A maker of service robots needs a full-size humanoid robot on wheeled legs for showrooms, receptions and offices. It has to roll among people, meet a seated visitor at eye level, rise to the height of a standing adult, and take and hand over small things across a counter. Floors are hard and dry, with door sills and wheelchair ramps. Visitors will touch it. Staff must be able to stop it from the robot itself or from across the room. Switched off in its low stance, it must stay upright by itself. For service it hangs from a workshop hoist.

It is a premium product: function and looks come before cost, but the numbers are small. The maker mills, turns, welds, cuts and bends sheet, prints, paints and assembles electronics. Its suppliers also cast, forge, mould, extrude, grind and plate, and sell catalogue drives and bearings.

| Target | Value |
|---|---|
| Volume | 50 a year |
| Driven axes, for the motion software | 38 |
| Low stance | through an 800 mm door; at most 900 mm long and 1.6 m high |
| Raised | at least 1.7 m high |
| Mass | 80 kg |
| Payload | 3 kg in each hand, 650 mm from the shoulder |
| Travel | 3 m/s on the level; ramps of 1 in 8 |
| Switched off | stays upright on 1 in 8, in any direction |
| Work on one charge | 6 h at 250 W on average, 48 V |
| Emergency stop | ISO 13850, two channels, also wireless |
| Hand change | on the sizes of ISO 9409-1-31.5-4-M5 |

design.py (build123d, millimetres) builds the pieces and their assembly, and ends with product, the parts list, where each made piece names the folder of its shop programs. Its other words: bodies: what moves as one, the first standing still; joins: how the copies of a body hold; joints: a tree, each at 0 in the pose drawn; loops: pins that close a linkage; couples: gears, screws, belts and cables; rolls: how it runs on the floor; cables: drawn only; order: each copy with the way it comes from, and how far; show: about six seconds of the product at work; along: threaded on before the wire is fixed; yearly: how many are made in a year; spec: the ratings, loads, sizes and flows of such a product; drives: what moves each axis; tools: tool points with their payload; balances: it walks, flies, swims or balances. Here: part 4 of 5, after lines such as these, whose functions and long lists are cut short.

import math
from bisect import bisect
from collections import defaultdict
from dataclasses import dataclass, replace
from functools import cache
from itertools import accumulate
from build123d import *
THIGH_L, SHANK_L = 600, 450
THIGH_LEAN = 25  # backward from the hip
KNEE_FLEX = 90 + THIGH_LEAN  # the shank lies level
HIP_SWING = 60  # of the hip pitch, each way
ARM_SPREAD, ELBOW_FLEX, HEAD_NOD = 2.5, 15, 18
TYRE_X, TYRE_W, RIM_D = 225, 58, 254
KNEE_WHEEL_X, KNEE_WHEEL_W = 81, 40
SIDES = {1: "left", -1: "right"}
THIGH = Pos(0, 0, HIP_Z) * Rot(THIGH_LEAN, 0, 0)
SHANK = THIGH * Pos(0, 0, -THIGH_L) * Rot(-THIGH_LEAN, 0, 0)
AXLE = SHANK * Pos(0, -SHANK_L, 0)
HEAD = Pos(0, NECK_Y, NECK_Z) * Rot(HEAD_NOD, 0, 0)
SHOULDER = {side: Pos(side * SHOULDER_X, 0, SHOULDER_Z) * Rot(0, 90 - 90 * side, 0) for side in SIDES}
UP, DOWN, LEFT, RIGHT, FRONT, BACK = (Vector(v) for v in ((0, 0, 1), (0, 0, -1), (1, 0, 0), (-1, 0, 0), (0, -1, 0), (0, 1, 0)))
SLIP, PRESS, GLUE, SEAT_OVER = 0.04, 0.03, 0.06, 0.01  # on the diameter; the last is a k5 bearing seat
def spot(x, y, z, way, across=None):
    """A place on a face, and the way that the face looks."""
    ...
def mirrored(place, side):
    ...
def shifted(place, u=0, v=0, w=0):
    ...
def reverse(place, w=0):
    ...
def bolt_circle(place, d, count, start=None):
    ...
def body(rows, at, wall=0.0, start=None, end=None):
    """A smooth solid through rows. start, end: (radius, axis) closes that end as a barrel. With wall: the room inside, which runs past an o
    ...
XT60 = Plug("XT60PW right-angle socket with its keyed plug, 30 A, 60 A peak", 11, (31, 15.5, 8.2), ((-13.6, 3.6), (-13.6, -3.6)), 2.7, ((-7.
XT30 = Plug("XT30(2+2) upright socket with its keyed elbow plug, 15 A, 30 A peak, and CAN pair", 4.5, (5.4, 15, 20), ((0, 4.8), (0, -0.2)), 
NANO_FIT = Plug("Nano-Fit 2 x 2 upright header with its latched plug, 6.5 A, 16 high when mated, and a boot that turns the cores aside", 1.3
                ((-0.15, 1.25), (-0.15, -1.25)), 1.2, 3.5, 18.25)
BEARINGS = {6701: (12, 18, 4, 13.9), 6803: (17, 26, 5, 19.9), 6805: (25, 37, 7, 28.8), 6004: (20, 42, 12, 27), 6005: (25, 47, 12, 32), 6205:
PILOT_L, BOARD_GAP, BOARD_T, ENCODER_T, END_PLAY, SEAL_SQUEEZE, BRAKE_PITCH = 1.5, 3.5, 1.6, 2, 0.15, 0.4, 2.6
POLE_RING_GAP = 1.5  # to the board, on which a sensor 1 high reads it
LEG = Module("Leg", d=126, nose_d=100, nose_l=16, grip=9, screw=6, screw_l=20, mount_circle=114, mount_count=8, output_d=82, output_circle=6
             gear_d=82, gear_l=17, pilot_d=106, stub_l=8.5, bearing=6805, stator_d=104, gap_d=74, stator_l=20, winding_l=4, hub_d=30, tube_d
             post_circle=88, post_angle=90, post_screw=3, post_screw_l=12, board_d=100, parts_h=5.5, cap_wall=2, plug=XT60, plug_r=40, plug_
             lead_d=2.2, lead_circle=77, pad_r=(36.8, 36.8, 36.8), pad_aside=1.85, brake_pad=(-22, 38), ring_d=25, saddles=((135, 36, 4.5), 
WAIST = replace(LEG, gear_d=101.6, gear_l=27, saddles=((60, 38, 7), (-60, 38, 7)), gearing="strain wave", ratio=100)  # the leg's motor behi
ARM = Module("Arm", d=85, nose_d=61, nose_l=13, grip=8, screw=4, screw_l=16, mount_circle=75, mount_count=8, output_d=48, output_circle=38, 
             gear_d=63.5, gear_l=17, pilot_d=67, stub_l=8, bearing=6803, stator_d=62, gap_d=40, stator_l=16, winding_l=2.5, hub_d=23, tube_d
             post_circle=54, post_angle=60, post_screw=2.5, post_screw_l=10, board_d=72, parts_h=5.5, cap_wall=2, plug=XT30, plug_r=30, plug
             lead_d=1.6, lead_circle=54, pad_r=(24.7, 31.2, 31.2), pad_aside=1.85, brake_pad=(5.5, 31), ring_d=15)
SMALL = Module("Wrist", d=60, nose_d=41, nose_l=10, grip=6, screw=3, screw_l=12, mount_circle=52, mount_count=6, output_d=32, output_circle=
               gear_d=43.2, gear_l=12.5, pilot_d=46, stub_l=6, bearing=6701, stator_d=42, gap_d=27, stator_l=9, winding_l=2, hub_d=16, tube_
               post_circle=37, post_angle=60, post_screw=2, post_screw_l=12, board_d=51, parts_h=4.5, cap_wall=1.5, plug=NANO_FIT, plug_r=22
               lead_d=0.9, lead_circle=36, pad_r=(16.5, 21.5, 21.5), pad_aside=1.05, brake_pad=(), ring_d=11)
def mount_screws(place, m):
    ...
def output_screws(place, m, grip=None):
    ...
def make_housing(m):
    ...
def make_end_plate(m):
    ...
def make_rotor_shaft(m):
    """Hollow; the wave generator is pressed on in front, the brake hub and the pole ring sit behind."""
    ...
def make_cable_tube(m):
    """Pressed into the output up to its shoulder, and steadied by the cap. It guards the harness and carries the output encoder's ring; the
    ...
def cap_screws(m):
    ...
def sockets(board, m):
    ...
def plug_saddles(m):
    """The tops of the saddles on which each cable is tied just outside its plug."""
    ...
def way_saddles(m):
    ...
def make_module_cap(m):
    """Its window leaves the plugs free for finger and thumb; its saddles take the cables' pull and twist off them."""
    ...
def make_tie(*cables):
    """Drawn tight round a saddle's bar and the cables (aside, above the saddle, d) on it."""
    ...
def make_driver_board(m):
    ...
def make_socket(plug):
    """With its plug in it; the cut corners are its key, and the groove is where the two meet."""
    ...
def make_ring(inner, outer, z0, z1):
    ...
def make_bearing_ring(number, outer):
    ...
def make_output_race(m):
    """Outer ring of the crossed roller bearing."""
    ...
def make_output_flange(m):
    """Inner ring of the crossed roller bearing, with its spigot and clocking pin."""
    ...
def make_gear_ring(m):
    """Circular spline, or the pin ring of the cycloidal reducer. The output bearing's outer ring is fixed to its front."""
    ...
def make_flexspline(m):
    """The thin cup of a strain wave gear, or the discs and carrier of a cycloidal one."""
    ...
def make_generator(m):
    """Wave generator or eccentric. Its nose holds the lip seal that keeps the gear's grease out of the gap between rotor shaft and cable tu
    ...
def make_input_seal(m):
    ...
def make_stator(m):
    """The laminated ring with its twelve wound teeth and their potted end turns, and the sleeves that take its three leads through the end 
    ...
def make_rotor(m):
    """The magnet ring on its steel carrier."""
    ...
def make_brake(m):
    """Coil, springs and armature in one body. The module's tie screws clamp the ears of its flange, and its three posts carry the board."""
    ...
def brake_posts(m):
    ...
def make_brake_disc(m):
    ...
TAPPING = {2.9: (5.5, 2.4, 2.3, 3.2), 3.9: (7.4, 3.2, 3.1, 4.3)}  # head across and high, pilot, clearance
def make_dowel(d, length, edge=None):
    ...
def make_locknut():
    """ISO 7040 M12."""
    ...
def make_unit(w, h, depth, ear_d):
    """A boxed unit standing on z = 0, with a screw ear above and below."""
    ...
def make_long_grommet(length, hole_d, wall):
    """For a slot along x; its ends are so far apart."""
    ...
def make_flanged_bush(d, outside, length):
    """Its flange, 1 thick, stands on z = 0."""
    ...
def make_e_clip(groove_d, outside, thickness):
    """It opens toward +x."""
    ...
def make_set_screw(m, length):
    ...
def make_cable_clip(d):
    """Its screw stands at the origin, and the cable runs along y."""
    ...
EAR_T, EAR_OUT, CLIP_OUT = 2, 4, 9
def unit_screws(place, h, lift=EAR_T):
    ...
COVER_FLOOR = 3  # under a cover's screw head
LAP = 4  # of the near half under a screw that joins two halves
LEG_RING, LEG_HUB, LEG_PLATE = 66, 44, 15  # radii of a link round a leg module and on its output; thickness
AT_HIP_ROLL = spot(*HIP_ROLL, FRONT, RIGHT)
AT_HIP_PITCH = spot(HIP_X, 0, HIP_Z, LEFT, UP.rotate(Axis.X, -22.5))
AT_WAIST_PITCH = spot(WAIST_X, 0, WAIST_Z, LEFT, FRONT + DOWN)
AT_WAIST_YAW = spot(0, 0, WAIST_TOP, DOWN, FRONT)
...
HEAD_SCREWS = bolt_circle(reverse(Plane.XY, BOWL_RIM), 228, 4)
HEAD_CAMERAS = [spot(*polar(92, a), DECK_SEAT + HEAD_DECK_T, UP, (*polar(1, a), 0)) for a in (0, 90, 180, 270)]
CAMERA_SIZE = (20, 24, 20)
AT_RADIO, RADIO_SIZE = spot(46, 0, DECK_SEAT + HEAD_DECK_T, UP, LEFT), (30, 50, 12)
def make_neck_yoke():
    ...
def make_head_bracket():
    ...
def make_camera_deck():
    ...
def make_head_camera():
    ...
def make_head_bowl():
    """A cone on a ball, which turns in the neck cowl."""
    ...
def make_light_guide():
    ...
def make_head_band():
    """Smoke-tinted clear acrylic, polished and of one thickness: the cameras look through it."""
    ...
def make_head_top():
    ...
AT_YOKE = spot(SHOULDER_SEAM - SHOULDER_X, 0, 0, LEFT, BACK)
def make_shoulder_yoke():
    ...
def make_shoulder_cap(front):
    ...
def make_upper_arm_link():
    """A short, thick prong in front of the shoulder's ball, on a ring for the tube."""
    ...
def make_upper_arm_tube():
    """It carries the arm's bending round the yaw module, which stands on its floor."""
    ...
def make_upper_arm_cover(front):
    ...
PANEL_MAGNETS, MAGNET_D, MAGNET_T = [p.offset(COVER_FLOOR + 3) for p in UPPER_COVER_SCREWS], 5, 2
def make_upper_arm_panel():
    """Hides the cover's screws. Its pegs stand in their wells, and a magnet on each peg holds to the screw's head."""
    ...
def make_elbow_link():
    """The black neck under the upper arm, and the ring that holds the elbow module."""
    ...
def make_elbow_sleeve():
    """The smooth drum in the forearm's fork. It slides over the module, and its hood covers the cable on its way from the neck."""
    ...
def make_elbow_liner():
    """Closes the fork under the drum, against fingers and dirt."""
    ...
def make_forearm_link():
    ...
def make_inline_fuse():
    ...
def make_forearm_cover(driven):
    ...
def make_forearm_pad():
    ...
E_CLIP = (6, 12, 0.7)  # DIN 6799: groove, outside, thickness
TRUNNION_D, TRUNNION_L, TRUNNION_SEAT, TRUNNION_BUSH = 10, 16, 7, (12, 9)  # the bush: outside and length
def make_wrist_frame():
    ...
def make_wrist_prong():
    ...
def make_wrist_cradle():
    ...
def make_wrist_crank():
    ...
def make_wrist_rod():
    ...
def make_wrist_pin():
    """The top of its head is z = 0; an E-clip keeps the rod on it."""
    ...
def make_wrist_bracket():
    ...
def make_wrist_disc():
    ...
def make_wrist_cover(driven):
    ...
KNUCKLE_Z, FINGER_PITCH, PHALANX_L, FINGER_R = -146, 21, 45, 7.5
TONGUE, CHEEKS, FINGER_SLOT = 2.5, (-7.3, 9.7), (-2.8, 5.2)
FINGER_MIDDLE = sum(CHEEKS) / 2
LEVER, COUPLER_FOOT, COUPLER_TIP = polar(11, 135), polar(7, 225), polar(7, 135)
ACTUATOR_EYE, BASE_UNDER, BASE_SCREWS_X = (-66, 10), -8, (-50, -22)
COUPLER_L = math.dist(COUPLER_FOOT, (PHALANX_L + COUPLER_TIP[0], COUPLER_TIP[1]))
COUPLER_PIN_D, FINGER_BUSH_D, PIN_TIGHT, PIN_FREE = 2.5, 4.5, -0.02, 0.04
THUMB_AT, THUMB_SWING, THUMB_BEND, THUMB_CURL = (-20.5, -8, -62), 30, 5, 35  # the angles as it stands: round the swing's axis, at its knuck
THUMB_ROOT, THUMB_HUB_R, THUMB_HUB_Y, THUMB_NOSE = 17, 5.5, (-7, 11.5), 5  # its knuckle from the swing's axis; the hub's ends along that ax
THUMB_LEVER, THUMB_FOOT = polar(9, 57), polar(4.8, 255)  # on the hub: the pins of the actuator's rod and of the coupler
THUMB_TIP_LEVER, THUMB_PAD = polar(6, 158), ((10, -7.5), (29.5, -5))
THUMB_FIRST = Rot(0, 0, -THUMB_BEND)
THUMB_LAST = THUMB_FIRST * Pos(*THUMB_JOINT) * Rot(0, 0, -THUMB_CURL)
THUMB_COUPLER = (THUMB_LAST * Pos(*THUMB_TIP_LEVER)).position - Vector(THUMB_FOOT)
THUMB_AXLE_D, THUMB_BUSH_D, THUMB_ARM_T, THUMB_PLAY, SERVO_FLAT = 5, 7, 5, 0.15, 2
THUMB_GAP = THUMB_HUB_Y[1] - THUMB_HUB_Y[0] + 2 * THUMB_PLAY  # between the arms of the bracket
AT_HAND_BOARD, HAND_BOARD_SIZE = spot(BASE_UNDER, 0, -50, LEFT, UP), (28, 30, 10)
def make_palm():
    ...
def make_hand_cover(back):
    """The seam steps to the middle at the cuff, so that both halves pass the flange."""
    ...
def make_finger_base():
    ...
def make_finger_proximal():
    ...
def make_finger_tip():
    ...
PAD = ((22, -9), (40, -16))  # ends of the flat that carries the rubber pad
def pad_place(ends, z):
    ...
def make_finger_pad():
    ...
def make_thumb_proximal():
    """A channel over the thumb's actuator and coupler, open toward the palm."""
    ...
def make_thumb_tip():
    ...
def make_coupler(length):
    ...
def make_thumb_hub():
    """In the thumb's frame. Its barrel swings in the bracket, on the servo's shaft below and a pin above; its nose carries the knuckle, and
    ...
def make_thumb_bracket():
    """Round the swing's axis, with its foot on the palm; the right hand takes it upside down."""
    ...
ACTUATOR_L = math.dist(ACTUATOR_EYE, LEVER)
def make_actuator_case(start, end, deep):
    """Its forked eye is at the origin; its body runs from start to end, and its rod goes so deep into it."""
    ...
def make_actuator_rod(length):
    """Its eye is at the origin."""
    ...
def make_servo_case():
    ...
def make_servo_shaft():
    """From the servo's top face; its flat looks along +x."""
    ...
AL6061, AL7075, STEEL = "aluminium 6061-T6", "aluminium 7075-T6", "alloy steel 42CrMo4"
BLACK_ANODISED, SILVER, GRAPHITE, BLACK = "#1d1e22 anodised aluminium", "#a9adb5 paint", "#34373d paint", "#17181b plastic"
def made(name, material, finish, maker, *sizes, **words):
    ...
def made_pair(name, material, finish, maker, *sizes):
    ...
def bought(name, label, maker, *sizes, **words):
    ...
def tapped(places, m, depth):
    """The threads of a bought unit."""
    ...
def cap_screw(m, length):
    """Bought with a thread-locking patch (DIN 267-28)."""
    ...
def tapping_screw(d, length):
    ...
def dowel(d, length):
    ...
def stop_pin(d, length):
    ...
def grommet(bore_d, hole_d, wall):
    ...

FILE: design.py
def unit(name, label, size, ear, grams, material="aluminium", finish=BLACK):
    bought(name, label, make_unit, *size, ear, grams=grams, material=material, finish=finish)


for number in BEARINGS:
    label, words = (f"BEARING {number}", {}) if number != 6701 else ("thin-section ball bearing 6701, 12 x 18 x 4", dict(material="steel", finish="steel", grams=1.5))
    bought(f"Bearing {number} outer ring", label, make_bearing_ring, number, True, **words)
    bought(f"Bearing {number} inner ring", label, make_bearing_ring, number, False, **words)

# Reducer units, and the grams of outer race, output flange, gear ring, flexspline or discs, wave generator or eccentric. They have no case of their own; the three rings weigh what their steel does.
REDUCERS = {LEG: ("Leg", "cycloidal reducer 49:1, 126 mm, 160 N m rated, with crossed roller bearing", (274, 623, 875, 200, 60)),
            WAIST: ("Waist", "flat strain wave reducer size 40, 100:1, 185 N m rated, with a 126 mm flange and crossed roller bearing", (274, 623, 897, 90, 200)),
            ARM: ("Arm", "flat strain wave reducer size 25, 100:1, 47 N m rated, with crossed roller bearing", (90, 174, 332, 25, 60)),
            SMALL: ("Wrist", "flat strain wave reducer size 17, 100:1, 16 N m rated, with crossed roller bearing", (27, 59, 134, 9, 22))}
# Motor and the grams of its stator and rotor; brake and its grams.
MOTORS = {LEG: ("frameless BLDC motor 104 x 20, 48 V 900 W, 4 N m rated, 9 N m peak", 470, 170, "spring-applied brake 48 V, 5 N m", 240),
          ARM: ("frameless BLDC motor 62 x 16, 48 V 250 W, 0.7 N m rated, 2 N m peak", 150, 60, "spring-applied brake 48 V, 0.8 N m", 90),
          SMALL: ("frameless BLDC motor 42 x 9, 48 V 60 W, 0.15 N m rated, 0.45 N m peak", 40, 16, None, 0)}
SOCKETS = {XT60: "Leg harness socket", XT30: "Arm harness socket", NANO_FIT: "Wrist harness socket"}
TIES = {"Leg": [(0, 3.25, 6.5)], "Arm": [(0, 2.5, 5)], "Wrist": [(0, 1.75, 3.5)], "Hip": [(3.25, 3.25, 6.5), (-3.25, 3.25, 6.5)], "Waist yaw": [(0, 3.5, 7)], "Waist pitch": [(3.5, 3.5, 7), (0, 8.4, 5), (-3.5, 3.5, 7)]}  # what each goes round
RATINGS = {LEG: (160, 300, 360), WAIST: (185, 398, 120), ARM: (47, 110, 180), SMALL: (7.8, 28, 180)}  # rated and peak N m, degrees a second


def reducer_pieces(m):
    parts = ("circular spline", "flexspline", "wave generator") if m.gearing == "strain wave" else ("pin ring", "cycloid discs", "eccentric")
    return [f"{REDUCERS[m][0]} {part}" for part in ("output bearing outer ring", "output bearing inner ring", *parts, "output seal", "input seal")]


for m, (_, label, grams) in REDUCERS.items():
    race, flange, gear, cup, generator, seal, input_seal = reducer_pieces(m)
    steel = dict(material="steel", finish="steel")
    bought(race, label, make_output_race, m, grams=grams[0], **steel)
    bought(flange, label, make_output_flange, m, grams=grams[1], threads=tapped(bolt_circle(Plane.XY, m.output_circle, m.output_count), m.screw, m.nose_l - 1.5), **steel)
    bought(gear, label, make_gear_ring, m, grams=grams[2], material="steel", finish="blackened steel",
           threads=tapped(bolt_circle(Plane.XY.offset(-m.nose_l), m.mount_circle, m.mount_count), m.screw, m.gear_l) + tapped([p.offset(m.plate_back - m.gear_back) for p in m.ties], m.tie, m.gear_l - 1))
    bought(cup, label, make_flexspline, m, grams=grams[3], **steel)
    bought(generator, label, make_generator, m, grams=grams[4], **steel)
    bought(input_seal, label, make_input_seal, m, grams=round(m.seal[0] / 20, 1), material="rubber NBR", finish="black rubber")
    bought(seal, label, make_ring, m.output_d - 2 * SEAL_SQUEEZE, m.output_d + 5, -4.5, -1.5, grams=2, material="rubber NBR", finish="black rubber")
    made(f"{REDUCERS[m][0]} cable tube", AL6061, BLACK_ANODISED, make_cable_tube, m)
    made(f"{REDUCERS[m][0]} module cap", "PA12", BLACK, make_module_cap, m)

for m, (motor, stator_g, rotor_g, brake, brake_g) in MOTORS.items():
    made(f"{m.name} module housing", AL6061, BLACK_ANODISED, make_housing, m)
    made(f"{m.name} module end plate", AL6061, BLACK_ANODISED, make_end_plate, m)
    made(f"{m.name} rotor shaft", STEEL, "blackened steel", make_rotor_shaft, m)
    made(f"{m.name} driver board", "FR4", "green plastic", make_driver_board, m)
    bought(f"{m.name} motor stator", motor, make_stator, m, grams=stator_g, material="steel", finish="copper")
    bought(f"{m.name} motor rotor", motor, make_rotor, m, grams=rotor_g, material="steel", finish="steel")
    bought(f"{m.name} motor encoder ring", "multipole magnetic encoder ring, rotor", make_ring, m.shaft_end_d + PRESS + GLUE, m.shaft_end_d + 8, m.board_front + POLE_RING_GAP, m.brake_back - 0.5, grams=round(m.d / 50, 1), material="steel", finish="steel")
    bought(f"{m.name} output encoder ring", "absolute magnetic encoder ring, output, NdFeB N42SH, magnetised across", make_ring, m.tube_d + GLUE, m.ring_d, m.ring_back, m.ring_back + m.ring_l, grams=round(0.006 * m.ring_l * (m.ring_d ** 2 - m.tube_d ** 2), 1), material="steel", finish="blackened steel")
    if brake:
        bought(f"{m.name} brake", brake, make_brake, m, grams=brake_g, material="steel", finish="zinc steel", threads=tapped(brake_posts(m), m.post_screw, BOARD_GAP + 4))
        bought(f"{m.name} brake disc", brake, make_brake_disc, m, grams=brake_g / 8, material="steel", finish="steel")
for plug, name in SOCKETS.items():
    bought(name, plug.label, make_socket, plug, grams=plug.grams, material="PA6", finish="#e0b422 plastic")
for name, cables in TIES.items():
    bought(f"{name} cable tie", "cable tie 2.5 x 100", make_tie, *cables, grams=0.2, material="PA6", finish=BLACK)
bought("Wrist board spacer", "nylon spacer 2.2 x 4.5 x 3.5", make_ring, 2.2, 4.5, 0, BOARD_GAP, grams=0.1, material="PA6", finish="white plastic")

for name, maker in {"Pelvis plate": make_pelvis_plate, "Waist post": make_waist_post, "Waist bracket": make_waist_bracket, "Knee crank": make_knee_crank, "Knee rod": make_knee_rod,
                    "Shoulder mount": make_shoulder_mount, "Shoulder yoke": make_shoulder_yoke, "Upper arm link": make_upper_arm_link, "Upper arm tube": make_upper_arm_tube, "Elbow link": make_elbow_link, "Forearm link": make_forearm_link,
                    "Wrist frame": make_wrist_frame, "Wrist prong": make_wrist_prong, "Wrist cradle": make_wrist_cradle, "Wrist crank": make_wrist_crank, "Wrist bracket": make_wrist_bracket,
                    "Finger base": make_finger_base, "Finger proximal": make_finger_proximal, "Finger tip": make_finger_tip, "Thumb proximal": make_thumb_proximal, "Thumb tip": make_thumb_tip,
                    "Thumb hub": make_thumb_hub, "Thumb bracket": make_thumb_bracket}.items():
    made(name, AL7075, BLACK_ANODISED, maker)
for name, maker in {"hip yoke": make_hip_yoke, "thigh beam": make_thigh_beam, "thigh plate": make_thigh_plate, "shank": make_shank, "palm": make_palm}.items():
    made_pair(name, AL7075, BLACK_ANODISED, maker)
for name, maker in {"Torso base": make_torso_base, "Torso side plate": make_side_plate, "Battery tray": make_battery_tray, "Neck deck": make_neck_deck, "Camera deck": make_camera_deck,
                    "Neck yoke": make_neck_yoke, "Head bracket": make_head_bracket, "Driver box": make_driver_box, "Rim half": make_rim_half}.items():
    made(name, AL6061, BLACK_ANODISED, maker)
for name, maker in {"Torso front plate": make_front_plate, "Driver box lid": make_box_lid}.items():
    made(name, "aluminium 5052-H32", BLACK_ANODISED, maker)
for name, maker in {"Knee pin": make_knee_pin, "Wrist pin": make_wrist_pin, "Knee wheel spacer": make_wheel_spacer, "Knee washer": make_knee_washer}.items():
    made(name, STEEL, "blackened steel", maker)
made("Knee shaft", STEEL, "blackened steel", make_knee_shaft, threads=[{"male": True, "d": KNEE_THREAD[0], "pitch": KNEE_THREAD[1], "from": [0, 0, KNEE_THREAD[2]], "to": [0, 0, KNEE_THREAD[3]]}])
made("Wrist rod", "phosphor bronze", "bronze", make_wrist_rod)
made("Finger coupler", "stainless steel 304", "stainless steel", make_coupler, COUPLER_L)
made("Thumb coupler", "stainless steel 304", "stainless steel", make_coupler, THUMB_COUPLER.length)
made("Finger pad", "rubber NBR", "black rubber", make_finger_pad)
made("Power board", "FR4", "green plastic", make_power_board)
made("Wheel driver board", "FR4", "green plastic", make_wheel_board)

made("Head top", "PA12", SILVER, make_head_top)
made("Head band", "acrylic", "#101114 plastic", make_head_band)
made("Head light guide", "acrylic", "#c9e66b plastic", make_light_guide)
made("Head bowl", "PA12", BLACK, make_head_bowl)
made("Neck cowl", "PA12", GRAPHITE, make_neck_cowl)
made("Chest yoke", "PA12", SILVER, make_chest_yoke)
made("Chest shell", "PA12", SILVER, make_chest_shell)
made_pair("back shell", "PA12", SILVER, make_back_shell)
made("Chest window", "resin", "#101114 plastic", make_chest_window)
made("Belly panel", "PA12", GRAPHITE, make_belly_panel)
made("Pelvis cover", "PA12", BLACK, make_pelvis_cover)
made("Pelvis rear cover", "PA12", BLACK, make_pelvis_rear_cover)
made("Shoulder collar", "PA12", GRAPHITE, make_shoulder_collar)
made("Shoulder front cap", "PA12", GRAPHITE, make_shoulder_cap, True)
made("Shoulder rear cap", "PA12", GRAPHITE, make_shoulder_cap, False)
made_pair("upper arm front cover", "PA12", SILVER, make_upper_arm_cover, True)
made_pair("upper arm rear cover", "PA12", SILVER, make_upper_arm_cover, False)
made("Upper arm panel", "PA12", GRAPHITE, make_upper_arm_panel)
made("Forearm link cover", "PA12", SILVER, make_forearm_cover, True)
made("Forearm cable cover", "PA12", SILVER, make_forearm_cover, False)
made("Forearm pad", "PA12", GRAPHITE, make_forearm_pad)
made("Wrist crank cover", "PA12", GRAPHITE, make_wrist_cover, True)
made("Wrist cable cover", "PA12", GRAPHITE, make_wrist_cover, False)
made("Wrist disc", "PA12", GRAPHITE, make_wrist_disc)

made_pair("hand back cover", "PA12", GRAPHITE, make_hand_cover, True)
made_pair("palm cover", "PA12", GRAPHITE, make_hand_cover, False)
FAIRINGS = {(upper, front): f"thigh {'upper' if upper else 'lower'} {'front' if front else 'rear'} fairing" for upper, front in FAIRING_SCREWS}
for (upper, front), name in FAIRINGS.items():
    made_pair(name, "PA12", SILVER if upper else GRAPHITE, make_fairing, upper, front)
made("Knee motor cover", "PA12", BLACK, make_knee_motor_cover)
made("Elbow sleeve", "PA12", BLACK, make_elbow_sleeve)
made("Elbow liner", "PA12", BLACK, make_elbow_liner)
made("Hub cap", "PA12", BLACK, make_hub_cap)
made_pair("hub shield", "PA12", BLACK, make_hub_shield)

HUB_MOTOR = "sealed servo hub motor 48 V 500 W, 20 N m rated, 60 N m peak, with encoder and parking brake"
bought("Hub motor stator", HUB_MOTOR, make_hub_stator, grams=1700, material="steel", finish="blackened steel", threads=tapped(bolt_circle(reverse(Plane.XY, SHANK_OUTER - TYRE_X), 54, 6), 6, 14))
bought("Hub motor rotor", HUB_MOTOR, make_hub_rotor, grams=1200, material="aluminium", finish=BLACK_ANODISED, threads=tapped([p.offset(-2 * RIM_T) for p in RIM_SCREWS], 5, MOTOR_FLANGE_T) + tapped(HUB_CAP_SCREWS, 4, 9))
bought("Tyre", "pneumatic tyre 340 x 58 for a 254 split rim, 2.5 bar, 100 kg, with inner tube and bent valve", make_tyre, grams=850, material="rubber", finish="black rubber")
bought("Omni wheel", "double-row omni wheel 340 x 40, 100 kg", make_knee_wheel, grams=2450, material="aluminium", finish=BLACK_ANODISED)
bought("Omni wheel rollers", "double-row omni wheel 340 x 40, 100 kg", make_rollers, grams=560, material="polyurethane", finish="black rubber")
bought("Knee bush", "steel-backed PTFE composite bush 16 x 18 x 10, 250 MPa static", make_ring, KNEE_PIN_D + 0.02, KNEE_PIN_D + 2 + PRESS, 0, KNEE_BUSH_L, grams=4, material="steel", finish="steel")
bought("Finger bush", "wrapped bronze bush 3 x 4.5 x 5", make_ring, 3 + PIN_FREE, FINGER_BUSH_D + 0.02, -TONGUE, TONGUE, grams=0.4, material="bronze", finish="bronze")
bought("Thumb bush", "wrapped bronze bush 5 x 7 x 5", make_ring, THUMB_AXLE_D + PIN_FREE, THUMB_BUSH_D + 0.02, 0, THUMB_ARM_T, grams=0.8, material="bronze", finish="bronze")
bought("Trunnion bush", "flanged steel-backed PTFE composite bush 10 x 12 x 9", make_flanged_bush, TRUNNION_D, *TRUNNION_BUSH, grams=2.7, material="steel", finish="steel")
bought("Wrist trunnion", "hardened dowel pin 10 m6 x 16, ISO 8734", make_dowel, TRUNNION_D, TRUNNION_L, 0.5, grams=9.8, material="hardened steel", finish="steel")
bought("E-clip", f"DIN6799 {E_CLIP[0]}", make_e_clip, *E_CLIP)
bought("Set screw M3x4", "ISO4026 M3x4", make_set_screw, 3, 4, finish="blackened steel")
bought("Long grommet", "cable grommet for a slot 55 x 15 in a 3 wall", make_long_grommet, *FRONT_WAY, FRONT_T, grams=2, material="rubber EPDM", finish="black rubber")
bought("Pelvis grommet", "cable grommet for a slot 34 x 20 in a 15 wall", make_long_grommet, PELVIS_SLOT, HARNESS_HOLE, LEG_PLATE, grams=3, material="rubber EPDM", finish="black rubber")
bought("Thermal pad", "self-adhesive silicone gap filler pad 40 x 58 x 4.5, 3 W/m K", make_thermal_pad, grams=26, material="silicone", finish="grey rubber")
bought("Forearm fuse", "inline fuse 5 A 125 V in a potted sleeve, with the return and the CAN pair led through", make_inline_fuse, grams=2, material="PA6", finish=BLACK)
bought("Buffer", "polyurethane buffer sleeve 6 x 9 x 10, 95 Shore A", make_ring, STOP_PIN_D + GLUE, BUFFER_D, 0, BUFFER_L, grams=0.4, material="polyurethane", finish="black rubber")
bought("Short buffer", "polyurethane buffer sleeve 4 x 7 x 4, 95 Shore A", make_ring, 4 + GLUE, 7, 0, 4, grams=0.1, material="polyurethane", finish="black rubber")
bought("Magnet", f"MAGNET {MAGNET_D}x{MAGNET_T}", make_dowel, MAGNET_D, MAGNET_T, 0.15)
bought("Cable clip", "nylon P-clip for a 6 mm cable", make_cable_clip, 6, grams=0.6, material="PA6", finish=BLACK)
bought("Knee locknut", "ISO7040 M12", make_locknut)
for digit, stroke, case, rod_l, grams in (("Finger", 16, (5, 45, 30), ACTUATOR_L - 21, (17, 4)), ("Thumb", 10, (9, 44, 23), 29.5, (15, 3))):
    label = f"micro linear servo actuator 12 V, coreless motor, planetary gear and self-locking lead screw, {stroke} mm stroke, 100 N, 150 N stalled, with position encoder"
    bought(f"{digit} actuator", label, make_actuator_case, *case, grams=grams[0], material="aluminium", finish=BLACK)
    bought(f"{digit} actuator rod", label, make_actuator_rod, rod_l, grams=grams[1], material="steel", finish="steel")
SERVO = "micro servo 12 V, 1 N m, with encoder and a flat on its shaft"
bought("Thumb servo", SERVO, make_servo_case, grams=26, material="aluminium", finish=BLACK)
bought("Thumb servo shaft", SERVO, make_servo_shaft, grams=2, material="steel", finish="steel")
bought("Battery", "solid-state lithium battery pack 48 V 38 Ah, 1824 Wh, in an aluminium case with BMS protection, 100 A fuse, four auxiliary outlets fused 2, 5, 5 and 7.5 A, thermistor, power button, charging socket and keyed plugs", make_battery, grams=5800, material="aluminium", finish="aluminium")
for name, label in (("Vision computer", "vision computer 12 V 40 W with heat sink"), ("Balance computer", "real-time control computer 12 V 15 W with CAN and heat sink")):
    bought(name, label, make_computer, grams=520, material="aluminium", finish="aluminium", threads=tapped(fan_screws(Plane.XY.offset(COMPUTER_SIZE[2])), 3, 8))
bought("Fan", "fan 60 x 15, 12 V 2 W", make_fan, grams=30, material="PBT", finish=BLACK)
bought("Stop button", "emergency stop button 22 mm, two channels", make_stop_button, grams=45, material="PA6", finish="#c0281e plastic", threads=[{"male": True, "d": 22, "pitch": 1.5, "from": [0, 0, -14], "to": [0, 0, 0]}])
bought("Stop button nut", "panel nut M22 x 1.5", make_ring, 22, 29, 0, 6, grams=3, material="PA6", finish=BLACK, threads=[{"male": False, "d": 22, "pitch": 1.5, "from": [0, 0, 0], "to": [0, 0, 6]}])
bought("Reset button", "push button 16 mm, flush, one make contact", make_reset_button, grams=8, material="PA6", finish="#2457b0 plastic", threads=[{"male": True, "d": 16, "pitch": 1, "from": [0, 0, -12], "to": [0, 0, 0]}])
bought("Reset button nut", "panel nut M16 x 1", make_ring, 16, 21, 0, 4, grams=1, material="PA6", finish=BLACK, threads=[{"male": False, "d": 16, "pitch": 1, "from": [0, 0, 0], "to": [0, 0, 4]}])
bought("Power board spacer", "nylon spacer 3.2 x 6 x 5", make_ring, 3.2, 6, 0, POWER_BOARD_LIFT, grams=0.2, material="PA6", finish="white plastic")
bought("Head camera", "wide-angle camera module 12 V 1 W", make_head_camera, grams=14, material="aluminium", finish=BLACK)
bought("Head light strip", "flexible LED strip 12 V 2 W, 4 mm wide", make_ring, 2 * GUIDE_R - 2.5, 2 * GUIDE_R - GLUE, BOWL_RIM + 0.5, BAND_LOW - 0.5, grams=6, material="polyimide", finish="white plastic")
unit("Converter", "DC-DC converter 48 V to 12 V 150 W", CONVERTER_SIZE, 3, 110, finish="aluminium")
unit("Contactor", "DC contactor 60 V 100 A, coil 48 V with suppressor, and mirror contact", CONTACTOR_SIZE, 3, 160, "PA6")
unit("Safety relay", "two-channel safety relay 24 to 60 V, with monitored manual reset, feedback input, a signal contact and two contacts that open after 3 s", RELAY_SIZE, 3, 90, "PA6", "#e0b422 plastic")
unit("Braking resistor", "thick-film braking resistor 2.2 ohm 200 W, 2 kW for 1 s", RESISTOR_SIZE, 3, 70, finish="aluminium")
unit("Precharge unit", "precharge unit 60 V: resistor 10 ohm 50 W, its relay, and an output that closes the main contactor at 90% of the supply, or gives up after 1 s", PRECHARGE_SIZE, 3, 70, finish="aluminium")
unit("Fuse box", "sealed fuse box 58 V 100 A with two M6 studs, cable glands, nine MINI blade fuses (seven of 25 A, two of 15 A) and a CAN junction", FUSE_BOX_SIZE, 3, 200, "PA6")
unit("Stop receiver", "receiver of a wireless emergency stop, two channels, 24 to 60 V 1 W", RECEIVER_SIZE, 3, 30, "ABS", "#e0b422 plastic")
bought("Depth camera", "depth camera 5 V 3 W", make_depth_camera, grams=75, material="aluminium", finish=BLACK)
unit("Loudspeaker", "boxed loudspeaker 12 V 5 W with microphones", SPEAKER_SIZE, 3, 45, "ABS")
unit("Radio", "WLAN radio with camera hub and CAN terminator, 12 V over its coax, 8 W", RADIO_SIZE, 2, 25, "ABS")
unit("Inertial sensor", "inertial sensor IMU 12 V 1 W, CAN with terminator", IMU_SIZE, 3, 40)
unit("Hand controller", "six-channel servo controller 48 V to 12 V, CAN with terminator", HAND_BOARD_SIZE, 2, 12, "PA6")

# ---------------------------------------------------------------- Assembly: places, bodies, joints and order
PLACES, BODIES = defaultdict(list), defaultdict(list)
JOINS, JOINTS, COUPLES, LOOPS, DRIVES, TOOLS, WHEELS = [], [], [], [], [], [], []
WORLD = Location()
DEEP = 25  # of the wells in which the covers' screws lie


def world(frame, place):
    """A link's plane or location, in the robot's frame."""
    return frame * (place.location if isinstance(place, Plane) else place)


def turned(frame, way):
    return (frame * Pos(way)).position - frame.position


class Bench:
    """Copies that are put together in order; a bench with a name goes into another as a group."""

    def __init__(self, name=None):
        self.name, self.steps = name, []

    def step(self, copies, way, travel, path):
        moves = {"path": path} if path else {"from": way, "travel": travel} if way is not None and self.steps else {}
        self.steps.append({"put": copies, **moves})
        return copies

    def put(self, name, body, where, way=None, travel=60, path=None):
        return self.put_unit([(name, body)], where, way, travel, path)[0]

    def put_unit(self, parts, where, way=None, travel=60, path=None):
        return self.step([register(name, body, own[0] if own else where) for name, body, *own in parts], way, travel, path)

    def put_each(self, name, body, frame, places, travel):
        """Copies that go in along their own axes, one step for each direction."""
        ways = defaultdict(list)
        for p in places:
            ways[tuple(round(v, 6) for v in turned(frame, p.z_dir))].append(register(name, body, world(frame, p)))
        return [copy for way, copies in ways.items() for copy in self.step(copies, way, travel, None)]

    def screw(self, m, length, body, frame, places, sunk=2):
        return self.put_each((tapping_screw if m in TAPPING else cap_screw)(m, length), body, frame, places, length + sunk)

    def board(self, m, body, where):
        """A driver board, with its sockets soldered on beforehand."""
        fitted = Bench(f"{body} board {len(PLACES[f'{m.name} driver board']) + 1} {m.name.lower()}")
        board = fitted.put(f"{m.name} driver board", body, where)
        JOINS.extend([socket, board, "solder"] for socket in fitted.put_each(SOCKETS[m.plug], body, where, sockets(Plane.XY, m), 5))
        self.take(fitted, turned(where, UP), 30)

    def take(self, other, way=None, travel=60, path=None, **swung):
        self.steps.append({"group": other.name, "steps": other.steps})
        self.steps.append({"put": [f"@{other.name}"], **({"path": path} if path else {"from": way, "travel": travel}), **swung})

    def bearing(self, number, outer_body, inner_body, where, way, travel=30):
        return self.put_unit([(f"Bearing {number} outer ring", outer_body), (f"Bearing {number} inner ring", inner_body)], where, way, travel)

    def cover(self, name, body, frame, way, places, m=3, length=10, travel=150, sunk=DEEP, shift=WORLD):
        return [self.put(name, body, frame * shift, turned(frame, way), travel), *self.screw(m, length, body, frame, [p.offset(COVER_FLOOR) for p in places], sunk)]

    def buffers(self, holder, body, frame, places, depth):
        pins = self.put_each(stop_pin(STOP_PIN_D, STOP_PIN_L), body, frame, [p.offset(-depth) for p in places], depth + 4)
        for pin, sleeve in zip(pins, self.put_each("Buffer", body, frame, places, BUFFER_L + 4)):
            JOINS.extend([[pin, holder, "press"], [sleeve, pin, "glue"]])

    def ties(self, name, cap, body, frame, saddles):
        tied = [register(f"{name} cable tie", body, world(frame, p)) for p in saddles]
        self.steps.append({"put": tied, "in_place": "tied"})
        JOINS.extend([tie, cap, "tie"] for tie in tied)

    def clip(self, body, frame, place):
        self.put_each("Cable clip", body, frame, [place], 12)
        self.screw(3, 6, body, frame, [place.offset(EAR_T)])

    def unit(self, name, body, frame, place, size, m=3, length=8):
        copy = self.put(name, body, world(frame, place), turned(frame, place.z_dir), 30)
        self.screw(m, length, body, frame, unit_screws(place, size[1]))
        return copy


def register(name, body, where):
    PLACES[name].append(where)
    BODIES[body].append(copy := f"{name}-{len(PLACES[name])}")
    return copy


def hinge(name, on, moves, where, axis, limits=None, pose=0):
    """limits count from the upright robot; pose is the angle as drawn."""
    JOINTS.append({"name": name, "type": "hinge", "on": on, "moves": moves, "at": where.position, "axis": axis, **({"range": [v - pose for v in limits]} if limits else {})})


def drive(joint, by, rated, peak, speed, brake):
    DRIVES.append({"joint": joint, "by": by, "rated": rated, "peak": peak, "speed": speed, "brake": brake})


MODULES = {}  # joint: module, the body that holds it, the body that it turns, its place


def module(joint, m, holder, output, where, axis, out=None, turns=None, sense=-1, passing=None):
    """Builds the module of a joint on a bench of its own. out: the place of its output, if that is turned; turns: the output's hinge, if a linkage lies between;
    passing: the tie for the cables that only pass through, and its saddles."""
    bench, rotor_body, kind, out = Bench(f"{joint} module"), f"{joint} rotor", m.name, out or where
    front, back = turned(where, UP), turned(where, DOWN)
    MODULES[joint] = (m, holder, output, where)
    motor = where * Pos(0, 0, m.gear_back - LEG.gear_back) if m is WAIST else where
    housing = bench.put(f"{kind} module housing", holder, motor)
    stator = bench.put(f"{kind} motor stator", holder, motor, back, m.stator_l + 10)
    _, front_ring = bench.bearing(m.bearing, holder, rotor_body, where * Pos(0, 0, m.wall_back), back, m.stator_l + 14)
    shaft = bench.put(f"{kind} rotor shaft", rotor_body, motor, back, m.stator_l + m.gear_l + 14)
    rotor = bench.put(f"{kind} motor rotor", rotor_body, motor, back, m.stator_l + 26)
    _, rear_ring = bench.bearing(m.bearing, holder, rotor_body, where * Pos(0, 0, m.plate_front - m.bearing_w), back, 24)
    JOINS.extend([inner, shaft, "press"] for inner in (front_ring, rear_ring))  # on their k5 seats
    bench.put(f"{kind} module end plate", holder, motor, back, 26)
    if m.brake_l:  # its hub is pressed on while the shaft's front end can still stand on the anvil
        JOINS.append([bench.put_unit([(f"{kind} brake", holder), (f"{kind} brake disc", rotor_body)], motor, back, 16)[1], shaft, "press"])
    gear = list(zip(reducer_pieces(m), (holder, output, holder, output, rotor_body, holder, rotor_body), (where, out, where, out, where, where, where)))
    if m.gearing == "strain wave":  # the wave generator comes loose, and is pressed on before the gear slides over it
        generator, _ = bench.put_unit([gear.pop(4), gear.pop()], where, front, m.stub_l + 2)
        _, flange, _, cup, _ = bench.put_unit(gear, where, front, m.gear_l)
    else:  # the eccentric stays in its reducer, and slides on with retaining compound
        _, flange, _, cup, generator, _, _ = bench.put_unit(gear, where, front, m.gear_l)
    bench.screw(m.tie, m.tie_l, holder, where, [p.offset(m.brake_flange) for p in m.ties])
    if not m.brake_l:
        bench.put_each(f"{kind} board spacer", holder, where, m.posts, 8)
    motor_ring = bench.put(f"{kind} motor encoder ring", rotor_body, motor, back, 6)
    tube = bench.put(f"{REDUCERS[m][0]} cable tube", output, where, back, -m.back)
    bench.board(m, holder, world(where, m.on_board))
    output_ring = bench.put(f"{kind} output encoder ring", output, motor, back, m.parts_h + 5)
    cap = bench.put(f"{REDUCERS[m][0]} module cap", holder, where, back, m.brake_l + 28)
    bench.screw(m.post_screw, m.post_screw_l, holder, where, cap_screws(m))
    bench.ties(kind, cap, holder, where, plug_saddles(m))
    if passing:
        bench.ties(passing[0], cap, holder, where, passing[1])
    JOINS.extend([[stator, housing, "glue"], [rotor, shaft, "glue"], [generator, shaft, "press" if m.gearing == "strain wave" else "glue"], [motor_ring, shaft, "glue"], [tube, flange, "press"], [output_ring, tube, "glue"]])
    hinge(rotor_body, holder, rotor_body, where, axis)
    COUPLES.append({"follows": rotor_body, "drive": turns or joint, "ratio": sense * m.ratio, "between": [generator, cup], "unit": True})
    drive(joint, [stator, rotor], *RATINGS[m], bool(m.brake_l))
    return bench


def mount(bench, joint, m, holder, output, frame, place, axis, limits, pose=0, aside=None, out=None, passing=None):
    """A joint whose module goes into its ring from behind; aside."""
    where, back = world(frame, place), turned(frame, -place.z_dir)
    hinge(joint, holder, output, where, turned(frame, axis), limits, pose)
    path = [back * (m.nose_l + m.spigot_l + 0.3), turned(frame, aside) * (m.d + 30)] if aside else None
    bench.take(module(joint, m, holder, output, where, turned(frame, axis), out, passing=passing), back, 40, path)
    bench.screw(m.screw, m.screw_l, holder, frame, mount_screws(place, m))


def attach(bench, name, m, body, frame, place, travel=12, shift=WORLD):
    """A link on a module's output."""
    copy = bench.put(name, body, frame * shift, turned(frame, place.z_dir), travel)
    bench.screw(m.screw, m.screw_l, body, frame, output_screws(place, m))
    return copy


def flipped(side):
    """Turns a piece that is alike on both sides from the left to the right."""
    return Rot(0, 0, 90 - 90 * side)


def across(places, side):
    return [mirrored(p, side) for p in places]


HIP_SADDLE, TRUNK_SADDLE = dict(zip(SIDES, way_saddles(LEG)[::-1])), way_saddles(WAIST)[0]  # the front one; the upper one


def build_pelvis(bench):
    bench.put("Pelvis plate", "pelvis", WORLD)
    bench.put_each("Pelvis grommet", "pelvis", WORLD, [PELVIS_WAY], 20)
    for side, s in SIDES.items():
        mount(bench, f"{s} hip roll", LEG, "pelvis", f"{s} hip", WORLD, mirrored(AT_HIP_ROLL, side), FRONT * side, (-15, 15))
    for side, s in SIDES.items():
        attach(bench, f"{s.title()} hip yoke", LEG, f"{s} hip", WORLD, mirrored(AT_HIP_ROLL, side))
    for side, s in SIDES.items():
        mount(bench, f"{s} hip pitch", LEG, f"{s} hip", f"{s} thigh", WORLD, mirrored(AT_HIP_PITCH, side), LEFT, (-HIP_SWING, HIP_SWING), THIGH_LEAN, DOWN, world(THIGH, mirrored(AT_THIGH, side)), ("Hip", [HIP_SADDLE[side]]))
    post = Bench("waist post")
    waist_post = post.put("Waist post", "pelvis", WORLD)
    JOINS.extend([pin, waist_post, "press"] for pin in post.put_each(dowel(6, 20), "pelvis", WORLD, [p.offset(-10) for p in POST_DOWELS], 14))
    mount(post, "waist pitch", WAIST, "pelvis", "waist", WORLD, AT_WAIST_PITCH, LEFT, (-15, 60), passing=("Waist pitch", [TRUNK_SADDLE]))
    waist = Bench("waist")
    base = waist.put("Torso base", "torso", WORLD)
    JOINS.extend([pin, base, "press"] for pin in waist.put_each(dowel(6, 20), "torso", WORLD, [p.offset(-20) for p in both(BASE_DOWELS)], 14))
    hinge("waist yaw", "waist", "torso", AT_WAIST_YAW.location, UP, (-60, 60))
    waist.take(module("waist yaw", WAIST, "torso", "waist", AT_WAIST_YAW.location, UP, sense=1, passing=("Waist yaw", way_saddles(WAIST))), UP, 30)
    waist.screw(LEG.screw, LEG.screw_l, "torso", WORLD, mount_screws(AT_WAIST_YAW, LEG))
    attach(waist, "Waist bracket", LEG, "waist", WORLD, AT_WAIST_YAW)
    post.take(waist, LEFT, 30)
    post.screw(LEG.screw, LEG.screw_l, "waist", WORLD, output_screws(AT_WAIST_PITCH, LEG))
    bench.take(post, FRONT, 160)
    bench.screw(6, 25, "pelvis", WORLD, POST_SCREWS)
    bench.unit("Inertial sensor", "pelvis", WORLD, AT_IMU, IMU_SIZE)
    bench.unit("Fuse box", "pelvis", WORLD, AT_FUSE_BOX, FUSE_BOX_SIZE)
    bench.cover("Pelvis cover", "pelvis", WORLD, FRONT, PELVIS_COVER_SCREWS, 4, travel=250)


def driver_box_place(side):
    return SHANK * Pos(side * (SHANK_INNER - BOX_SIZE[0]), BOX_Y, BOX_Z) * flipped(side)

def build_leg(bench, side):
    s, out = SIDES[side], LEFT * side
    thigh, shank, crank, link, wheel, knee_wheel = (f"{s} {part}" for part in ("thigh", "shank", "knee crank", "knee rod", "wheel", "knee wheel"))
    along_x = lambda frame, x, y=0, z=0, way=1: world(frame, spot(side * x, y, z, out * way, BACK))
    leg, lower = Bench(f"{s} leg"), Bench(f"{s} shank")
    crank_at = mirrored(AT_CRANK, side)
    crank_pin = THIGH * Pos(Vector(0, 0, -KNEE_DRIVE) + CRANK_WAY * CRANK_R)
    rod_x = SHANK_INNER - ROD_PLAY - ROD_T
    shank_pin_at, crank_pin_at = along_x(SHANK, rod_x - ROD_PLAY, *SHANK_PIN, way=-1), along_x(crank_pin, SHANK_INNER + CHEEK_T + ROD_PLAY)

    leg.put(f"{s.title()} thigh plate", thigh, THIGH)
    leg.put_each(grommet(17, HARNESS_HOLE, THIGH_FLOOR), thigh, THIGH, [mirrored(AT_THIGH_WAY, side)], 20)
    leg.clip(thigh, THIGH, mirrored(AT_THIGH_CLIP, side))
    leg.take(module(f"{s} knee", LEG, thigh, crank, world(THIGH, mirrored(AT_KNEE_DRIVE, side)), LEFT, world(THIGH, crank_at), crank), -out, 40)
    leg.screw(LEG.screw, LEG.screw_l, thigh, THIGH, mount_screws(mirrored(AT_KNEE_DRIVE, side), LEG))
    attach(leg, "Knee crank", LEG, crank, THIGH, crank_at, shift=crank_at.location)
    leg.bearing(INNER_BEARING, thigh, shank, along_x(SHANK, KNEE_COLLAR, way=-1), out)

    shank_copy = lower.put(f"{s.title()} shank", shank, SHANK)
    lower.clip(shank, SHANK, mirrored(AT_SHANK_CLIP, side))
    shaft = lower.put("Knee shaft", shank, along_x(SHANK, 0), -out, 50)
    knee_rod = Bench(f"{s} knee rod")
    rod_copy = knee_rod.put("Knee rod", link, world(crank_pin, spot(side * rod_x, 0, 0, out, DOWN)))
    bushes = knee_rod.put_each("Knee bush", link, crank_pin, [spot(side * (rod_x + (ROD_T - KNEE_BUSH_L) / 2), 0, z, out) for z in (0, KNEE_DRIVE - THIGH_L)], 15)
    lower.take(knee_rod, -out, 20)
    shank_pin = lower.put("Knee pin", shank, shank_pin_at, -out, 35)
    lower.screw(6, 35, shank, shank_pin_at, [Plane.XY.offset(-KNEE_PIN_SUNK)])
    leg.take(lower, out, 90, turn={"at": SHANK.position, "axis": LEFT, "angle": 10})  # the rod swings into the crank's fork
    leg.put("Knee pin", crank, crank_pin_at, out, 35)
    leg.screw(6, 35, crank, crank_pin_at, [Plane.XY.offset(-KNEE_PIN_SUNK)])
    leg.bearing(OUTER_BEARING, thigh, shank, along_x(SHANK, SHANK_OUTER + 1), out)
    beam = Bench(f"{s} thigh beam")
    beam_copy = beam.put(f"{s.title()} thigh beam", thigh, THIGH)
    dowels = beam.put_each(dowel(4, 16), thigh, THIGH, [p.offset(-8) for p in across(THIGH_DOWELS, side)], 12)
    leg.take(beam, out, 80)
    leg.screw(4, 20, thigh, THIGH, [p.offset(THIGH_GRIP) for p in across(THIGH_PLATE_SCREWS + THIGH_TOP_SCREWS, side)])
    JOINS.extend([[shaft, shank_copy, "press"], [shank_pin, shank_copy, "press"], *([b, rod_copy, "press"] for b in bushes), *([d, beam_copy, "press"] for d in dowels)])
    leg.put("Knee motor cover", thigh, THIGH * flipped(side), -out, 100)
    leg.screw(4, 8, thigh, THIGH, [p.offset(COVER_FLOOR) for p in across(DRUM_SCREWS, side)])

    omni = Bench(f"{s} knee wheel")
    _, rollers = omni.put_unit([("Omni wheel", knee_wheel), ("Omni wheel rollers", knee_wheel)], world(SHANK, spot(side * KNEE_WHEEL_X, 0, 0, out, DOWN)))
    omni.bearing(WHEEL_BEARING, knee_wheel, shank, along_x(SHANK, KNEE_WHEEL_SEAT, way=-1), out)
    omni.put("Knee wheel spacer", shank, along_x(SHANK, KNEE_NUT_SEAT + 12), -out, 30)
    omni.bearing(WHEEL_BEARING, knee_wheel, shank, along_x(SHANK, KNEE_NUT_SEAT), -out)
    leg.take(omni, -out, 70)
    leg.put("Knee washer", shank, along_x(SHANK, KNEE_NUT_SEAT, way=-1), -out, 30)
    leg.put("Knee locknut", shank, along_x(SHANK, KNEE_NUT_SEAT - KNEE_WASHER_T, way=-1), -out, 25)

    box, box_at = Bench(f"{s} driver box"), driver_box_place(side)
    case = box.put("Driver box", shank, box_at)
    JOINS.append([box.put("Thermal pad", shank, world(box_at, BOX_BOARD), turned(box_at, UP), 35), case, "glue"])
    fitted = Bench(f"{s} wheel board")
    board = fitted.put("Wheel driver board", shank, world(box_at, BOX_BOARD))
    JOINS.extend([socket, board, "solder"] for socket in fitted.put_each(SOCKETS[XT30], shank, box_at, [shifted(BOX_BOARD, *WHEEL_SOCKET, BOARD_T)], 5))
    box.take(fitted, UP, 35)
    box.screw(3, 8, shank, box_at, [shifted(BOX_BOARD, *at, BOARD_T) for at in WHEEL_BOARD_HOLES])
    box.put_each(grommet(6, BOX_HOLE, BOX_WALL), shank, box_at, BOX_WAYS, 8)
    box.put("Driver box lid", shank, box_at * Pos(0, 0, BOX_SIZE[2]), UP, 10)
    box.screw(3, 8, shank, box_at, [p.offset(BOX_LID_T) for p in BOX_LID_SCREWS])

    hub_at = along_x(AXLE, TYRE_X)
    hub = leg.put_unit([("Hub motor stator", shank), ("Hub motor rotor", wheel)], hub_at, out, 30)
    leg.screw(6, 25, shank, SHANK, across(AXLE_SCREWS, side))
    leg.cover(f"{s.title()} hub shield", shank, SHANK, -out, across(SHIELD_SCREWS, side), 4, travel=70)
    inner_rim = leg.put("Rim half", wheel, hub_at * Rot(180, 0, 0), out, 60)
    tyre = leg.put("Tyre", wheel, hub_at, out, 70)
    outer_rim = leg.put("Rim half", wheel, hub_at, out, 60)
    leg.screw(5, 12, wheel, hub_at, RIM_SCREWS)
    leg.cover("Hub cap", wheel, hub_at, UP, HUB_CAP_SCREWS, 4, travel=30)
    JOINS.extend([tyre, rim, "press"] for rim in (inner_rim, outer_rim))  # its beads on their seats

    bench.take(leg, path=[out * 5, turned(THIGH, DOWN) * 250])
    bench.screw(LEG.screw, LEG.screw_l, thigh, THIGH, output_screws(mirrored(AT_THIGH, side), LEG))
    for (upper, front), name in reversed(FAIRINGS.items()):
        bench.put(f"{s.title()} {name}", thigh, THIGH, path=[turned(THIGH, FRONT) * (90 if upper else 36), FRONT * 200 + UP * (200 if upper else 70)] if front else [turned(THIGH, BACK) * 70, out * 25, out * 100 + BACK * 100])
        bench.screw(4, 8, thigh, THIGH, [p.offset(COVER_FLOOR) for p in across(FAIRING_SCREWS[upper, front], side)], DEEP)
    bench.take(box, -out, 30)
    bench.screw(5, 35, shank, SHANK, across(BOX_SCREWS, side))

    hinge(f"{s} knee", thigh, shank, along_x(SHANK, SHANK_INNER), RIGHT, (10, 125), KNEE_FLEX)
    hinge(crank, thigh, crank, world(THIGH, crank_at), LEFT)
    hinge(link, crank, link, along_x(crank_pin, rod_x), LEFT)
    LOOPS.append({"between": [link, shank], "at": along_x(SHANK, rod_x + ROD_T / 2, *SHANK_PIN).position, "axis": LEFT})
    hinge(wheel, shank, wheel, hub_at, LEFT)
    hinge(knee_wheel, shank, knee_wheel, along_x(SHANK, KNEE_WHEEL_X), LEFT)
    drive(wheel, hub, 20, 60, 1200, True)
    WHEELS.extend([[wheel, tyre], [knee_wheel, rollers]])


def build_torso(bench):
    for side in SIDES:
        bench.put("Torso side plate", "torso", Pos((side - 1) * EDGE_X, 0, 0), LEFT * side, 20)
        bench.screw(5, 20, "torso", WORLD, across(BASE_SCREWS, side))
        bench.put_each(grommet(10, SIDE_HOLE, SIDE_T), "torso", WORLD, [mirrored(SIDE_WAY, side)], 12)
    bench.unit("Braking resistor", "torso", WORLD, mirrored(AT_RESISTOR, -1), RESISTOR_SIZE)
    bench.unit("Precharge unit", "torso", WORLD, AT_RESISTOR, PRECHARGE_SIZE)
    bench.put("Battery tray", "torso", WORLD, BACK, 220)
    bench.screw(4, 16, "torso", WORLD, both(TRAY_SCREWS))
    neck = Bench("neck deck")
    deck = neck.put("Neck deck", "torso", WORLD)
    mount(neck, "neck yaw", SMALL, "torso", "neck", WORLD, AT_NECK_YAW, UP, (-90, 90))
    neck.buffers(deck, "torso", WORLD, NECK_BUFFERS, DECK_T)
    neck.unit("Safety relay", "torso", WORLD, AT_RELAY, RELAY_SIZE)
    neck.unit("Stop receiver", "torso", WORLD, AT_RECEIVER, RECEIVER_SIZE)
    bench.take(neck, UP, 60)
    bench.screw(4, 16, "torso", WORLD, both(DECK_SCREWS))
    for side, s in SIDES.items():
        shoulder, at = Bench(f"{s} shoulder mount"), Plane(flipped(side) * AT_MOUNT.location)
        tube = shoulder.put("Shoulder mount", "torso", at.location)
        JOINS.extend([pin, tube, "press"] for pin in shoulder.put_each(stop_pin(4, 10), "torso", at.location, [p.offset(STOP_OUT - 10) for p in stop_pins(STOP_ANGLES[side])], 10))
        where = mirrored(AT_SHOULDER_PITCH, side)
        hinge(f"{s} shoulder pitch", "torso", f"{s} shoulder", where.location, RIGHT, (-60, 170))
        shoulder.take(module(f"{s} shoulder pitch", ARM, "torso", f"{s} shoulder", where.location, RIGHT, world(SHOULDER[side], AT_YOKE)), RIGHT * side, 125)
        shoulder.screw(ARM.screw, ARM.screw_l, "torso", WORLD, mount_screws(where, ARM))
        bench.take(shoulder, LEFT * side, 20)
        bench.screw(5, 12, "torso", WORLD, bolt_circle(at.offset(MOUNT_FLANGE), MOUNT_CIRCLE, 6, 0))
        bench.cover("Shoulder collar", "torso", at.location, UP, collar_screws(COLLAR_SEAT - SIDE_X), 3, 8, travel=50, shift=Pos(0, 0, -SIDE_X))
    front = Bench("front plate")
    front.put("Torso front plate", "torso", WORLD)
    front.put("Long grommet", "torso", AT_FRONT_WAY.location, FRONT, 10)
    spacers = [*(shifted(AT_POWER_BOARD, *at) for at in POWER_BOARD_HOLES), *unit_screws(AT_DEPTH_CAMERA, DEPTH_CAMERA_SIZE[1], 0)]
    front.put_each("Power board spacer", "torso", WORLD, [p.offset(-POWER_BOARD_LIFT) for p in spacers], 10)
    front.unit("Depth camera", "torso", WORLD, AT_DEPTH_CAMERA, DEPTH_CAMERA_SIZE, length=10)
    front.unit("Loudspeaker", "torso", WORLD, AT_SPEAKER, SPEAKER_SIZE, length=5)
    power = Bench("power board")
    board = power.put("Power board", "torso", AT_POWER_BOARD.location)
    JOINS.extend([power.put(SOCKETS[plug], "torso", power_socket(name).location, FRONT, 5), board, "solder"] for name, (plug, *_) in POWER_SOCKETS.items())
    front.take(power, FRONT, 30)
    front.screw(3, 10, "torso", WORLD, [shifted(AT_POWER_BOARD, *at, BOARD_T) for at in POWER_BOARD_HOLES])
    bench.take(front, FRONT, 40)
    bench.screw(4, 10, "torso", WORLD, both(FRONT_SCREWS))
    for side, computer in ((1, "Balance computer"), (-1, "Vision computer")):
        bench.unit(computer, "torso", WORLD, mirrored(AT_COMPUTER, side), COMPUTER_SIZE)
        bench.put("Fan", "torso", mirrored(AT_FAN, side).location, LEFT * side, 20)
        bench.screw(3, 20, "torso", WORLD, fan_screws(mirrored(AT_FAN, side).offset(FAN_T)))
        bench.unit("Converter", "torso", WORLD, mirrored(AT_CONVERTER, side), CONVERTER_SIZE)
        bench.unit("Contactor", "torso", WORLD, mirrored(AT_CONTACTOR, side), CONTACTOR_SIZE)
    bench.put("Belly panel", "torso", WORLD, FRONT, 150)
    bench.screw(3.9, 13, "torso", WORLD, BELLY_SCREWS)
    chest = bench.put("Chest shell", "torso", ACROSS_BED.inverse(), FRONT, 220)
    bench.screw(3.9, 13, "torso", WORLD, CHEST_SCREWS, 2 * FRAME_Y)  # from the open back, on a long driver
    JOINS.append([bench.put("Chest window", "torso", ACROSS_VAT.inverse(), FRONT, 40), chest, "glue"])
    yoke = Bench("chest yoke")
    yoke.put("Chest yoke", "torso", WORLD)
    yoke.put("Stop button", "torso", AT_STOP.location, BACK, 45)
    yoke.put("Stop button nut", "torso", AT_STOP.offset(-10).location, FRONT, 35)
    yoke.put("Reset button", "torso", AT_RESET.location, BACK, 30)
    yoke.put("Reset button nut", "torso", AT_RESET.offset(-8).location, FRONT, 25)
    bench.take(yoke, UP, 120)
    bench.screw(4, 10, "torso", WORLD, [p.offset(COVER_FLOOR) for p in both(YOKE_SCREWS)])
    bench.put("Battery", "torso", WORLD, BACK, 260)
    bench.screw(4, 10, "torso", WORLD, both(BATTERY_SCREWS))
    for side, s in SIDES.items():
        bench.cover(f"{s.title()} back shell", "torso", WORLD, BACK, across(BACK_SCREWS, side), 4)
        bench.screw(2.9, 13, "torso", WORLD, [p.offset(LAP) for p in across(BACK_JOINS, side)], 70)


def build_head(bench):
    attach(bench, "Neck yoke", SMALL, "neck", WORLD, AT_NECK_YAW)
    hinge("neck pitch", "neck", "head", AT_NECK_PITCH.location, LEFT, (-25, 25), HEAD_NOD)
    bench.take(module("neck pitch", SMALL, "neck", "head", AT_NECK_PITCH.location, LEFT, world(HEAD, AT_HEAD)), path=[RIGHT * 12.5, UP * 70])
    bench.screw(SMALL.screw, SMALL.screw_l, "neck", WORLD, mount_screws(AT_NECK_PITCH, SMALL))
    attach(bench, "Head bracket", SMALL, "head", HEAD, AT_HEAD, 3)
    bench.cover("Neck cowl", "torso", WORLD, UP, COWL_SCREWS, travel=150, sunk=60)
    up = turned(HEAD, UP)
    bowl = bench.put("Head bowl", "head", HEAD, up, 100)
    bench.put("Camera deck", "head", HEAD, up, 20)
    bench.screw(3, 8, "head", HEAD, HEAD_DECK_SCREWS)
    bench.screw(2.9, 13, "head", HEAD, BOWL_SCREWS)
    guide = bench.put("Head light guide", "head", HEAD, up, 30)
    strip = bench.put("Head light strip", "head", HEAD, up, 30)
    for place in HEAD_CAMERAS:
        bench.unit("Head camera", "head", HEAD, place, CAMERA_SIZE, 2, 5)
    bench.unit("Radio", "head", HEAD, AT_RADIO, RADIO_SIZE, 2, 5)
    JOINS.extend([[guide, bowl, "glue"], [strip, guide, "glue"], [bench.put("Head band", "head", HEAD, up, 30), guide, "glue"]])
    bench.put("Head top", "head", HEAD, up, 40)
    bench.screw(2.9, 13, "head", HEAD, [p.offset(LAP) for p in HEAD_SCREWS], 12)


def press_pin(bench, d, length, low, body, where, tight):
    JOINS.append([bench.put(dowel(d, length), body, where * Pos(0, 0, low), turned(where, UP), length + 3), tight, "press"])


def actuate(bench, digit, name, frame, eye, lever, case_on, rod_on):
    """The actuator of the digit's joint, between its two pins."""
    case, push, stroke, axis = f"{name} actuator", f"{name} actuator rod", lever.position - eye.position, turned(frame, DOWN)
    aim = Plane(eye.position, x_dir=stroke, z_dir=-axis).location
    by = bench.step([register(f"{digit} actuator", case, aim), register(f"{digit} actuator rod", push, aim * Pos(stroke.length, 0, 0))], turned(frame, BACK), 20, None)
    hinge(case, case_on, case, eye, axis)
    JOINTS.append({"name": push, "type": "slide", "on": case, "moves": push, "at": lever.position, "axis": stroke.normalized()})
    LOOPS.append({"between": [push, rod_on], "at": lever.position, "axis": axis})
    drive(name, by, 0.6, 1, 120, True)  # it has no brake, but a lead screw that locks itself


def build_finger(name, hand, frame):
    """On its base, with its actuator; frame stands at the knuckle."""
    bench, tip, coupler = Bench(name), f"{name} tip", f"{name} coupler"
    side_way, axis, low = turned(frame, UP), turned(frame, DOWN), CHEEKS[0] + 0.5
    eye, lever, middle, foot = (frame * Pos(*at) for at in (ACTUATOR_EYE, LEVER, (PHALANX_L, 0), COUPLER_FOOT))
    base = bench.put("Finger base", hand, frame)
    JOINS.append([bench.put("Finger bush", hand, frame, side_way, 8), base, "press"])
    press_pin(bench, COUPLER_PIN_D, 6, -1.1, hand, foot, base)
    slant = math.degrees(math.atan2(COUPLER_TIP[1] - COUPLER_FOOT[1], PHALANX_L))
    bench.put("Finger coupler", coupler, foot * Pos(0, 0, TONGUE + 0.3) * Rot(0, 0, slant), side_way, 6)
    last = bench.put("Finger tip", tip, middle, turned(frame, LEFT), 15)
    JOINS.append([bench.put("Finger bush", tip, middle, axis, 8), last, "press"])
    press_pin(bench, COUPLER_PIN_D, 6, -1.1, tip, middle * Pos(*COUPLER_TIP), last)
    first = bench.put("Finger proximal", name, frame, turned(frame, BACK), 25)
    press_pin(bench, 3, 16, low, name, frame, first)
    press_pin(bench, 3, 16, low, name, middle, first)
    hinge(name, hand, name, frame, axis, (0, 90))
    actuate(bench, "Finger", name, frame, eye, lever, hand, name)
    press_pin(bench, 3, 10, -5, hand, eye, base)
    press_pin(bench, 3, 16, low, name, lever, first)
    pad_at = world(middle, pad_place(PAD, FINGER_MIDDLE))
    JOINS.append([bench.put("Finger pad", tip, pad_at, turned(pad_at, UP), 5), last, "glue"])
    hinge(tip, name, tip, middle, axis)
    hinge(coupler, hand, coupler, foot, axis)
    LOOPS.append({"between": [coupler, tip], "at": (middle * Pos(*COUPLER_TIP, TONGUE + 1.3)).position, "axis": axis})
    return bench


def build_thumb(name, hand, swing, frame, bracket_at):
    """In its hub and bracket, with its actuator; frame stands at the knuckle. As in a finger, a crossed coupler bends the outer joint with the knuckle."""
    bench, tip, coupler = Bench(name), f"{name} tip", f"{name} coupler"
    up, side_way, axis, low = turned(frame, BACK), turned(frame, UP), turned(frame, DOWN), CHEEKS[0] + 0.5
    first_at, joint, lever, foot = (frame * at for at in (THUMB_FIRST, THUMB_LAST, Pos(*THUMB_LEVER), Pos(*THUMB_FOOT)))
    hub = bench.put("Thumb hub", swing, frame)
    JOINS.extend([bush, hub, "press"] for bush in bench.put_each("Finger bush", swing, frame, [spot(0, 0, way * TONGUE, UP * way) for way in (1, -1)], 8))
    press_pin(bench, COUPLER_PIN_D, 10, -2.6, swing, foot, hub)
    bench.put("Thumb coupler", coupler, world(foot, spot(0, 0, THUMB_NOSE + 0.3, UP, THUMB_COUPLER)), side_way, 6)
    hinge(name, swing, name, frame, axis, (0, 65), THUMB_BEND)
    JOINTS[-1]["after"] = {swing: 90 - THUMB_SWING}  # it bends fully once it faces the fingers
    actuate(bench, "Thumb", name, frame, joint, lever, name, swing)
    press_pin(bench, 3, 10, -THUMB_NOSE, swing, lever, hub)
    end = Bench(tip)
    last = end.put("Thumb tip", tip, joint)
    pad_at = world(joint, pad_place(THUMB_PAD, FINGER_MIDDLE))
    JOINS.extend([[end.put("Finger bush", tip, joint, side_way, 8), last, "press"], [end.put("Finger pad", tip, pad_at, turned(pad_at, UP), 5), last, "glue"]])
    bench.take(end, turned(first_at, LEFT), 15)
    press_pin(bench, COUPLER_PIN_D, 10, -2.6, tip, joint * Pos(*THUMB_TIP_LEVER), last)
    first = bench.put("Thumb proximal", name, first_at, turned(first_at, BACK), 30)
    press_pin(bench, 3, 16, low, name, frame, first)
    press_pin(bench, 3, 16, low, name, joint, first)
    hinge(tip, name, tip, joint, axis)
    hinge(coupler, swing, coupler, foot, axis)
    LOOPS.append({"between": [coupler, tip], "at": (joint * Pos(*THUMB_TIP_LEVER, THUMB_NOSE + 1.3)).position, "axis": axis})
    bushed = Bench(f"{name} bracket")
    bracket = bushed.put("Thumb bracket", hand, bracket_at)
    JOINS.extend([bush, bracket, "press"] for bush in bushed.put_each("Thumb bush", hand, bracket_at, [spot(0, 0, way * THUMB_GAP / 2, UP * way) for way in (1, -1)], 8))
    bench.take(bushed, turned(bracket_at, BACK), 20)
    JOINS.append([bench.put(dowel(THUMB_AXLE_D, 12), swing, world(frame, spot(-THUMB_ROOT, THUMB_HUB_Y[1] - 7, 0, BACK)), up, 15), hub, "press"])
    return bench
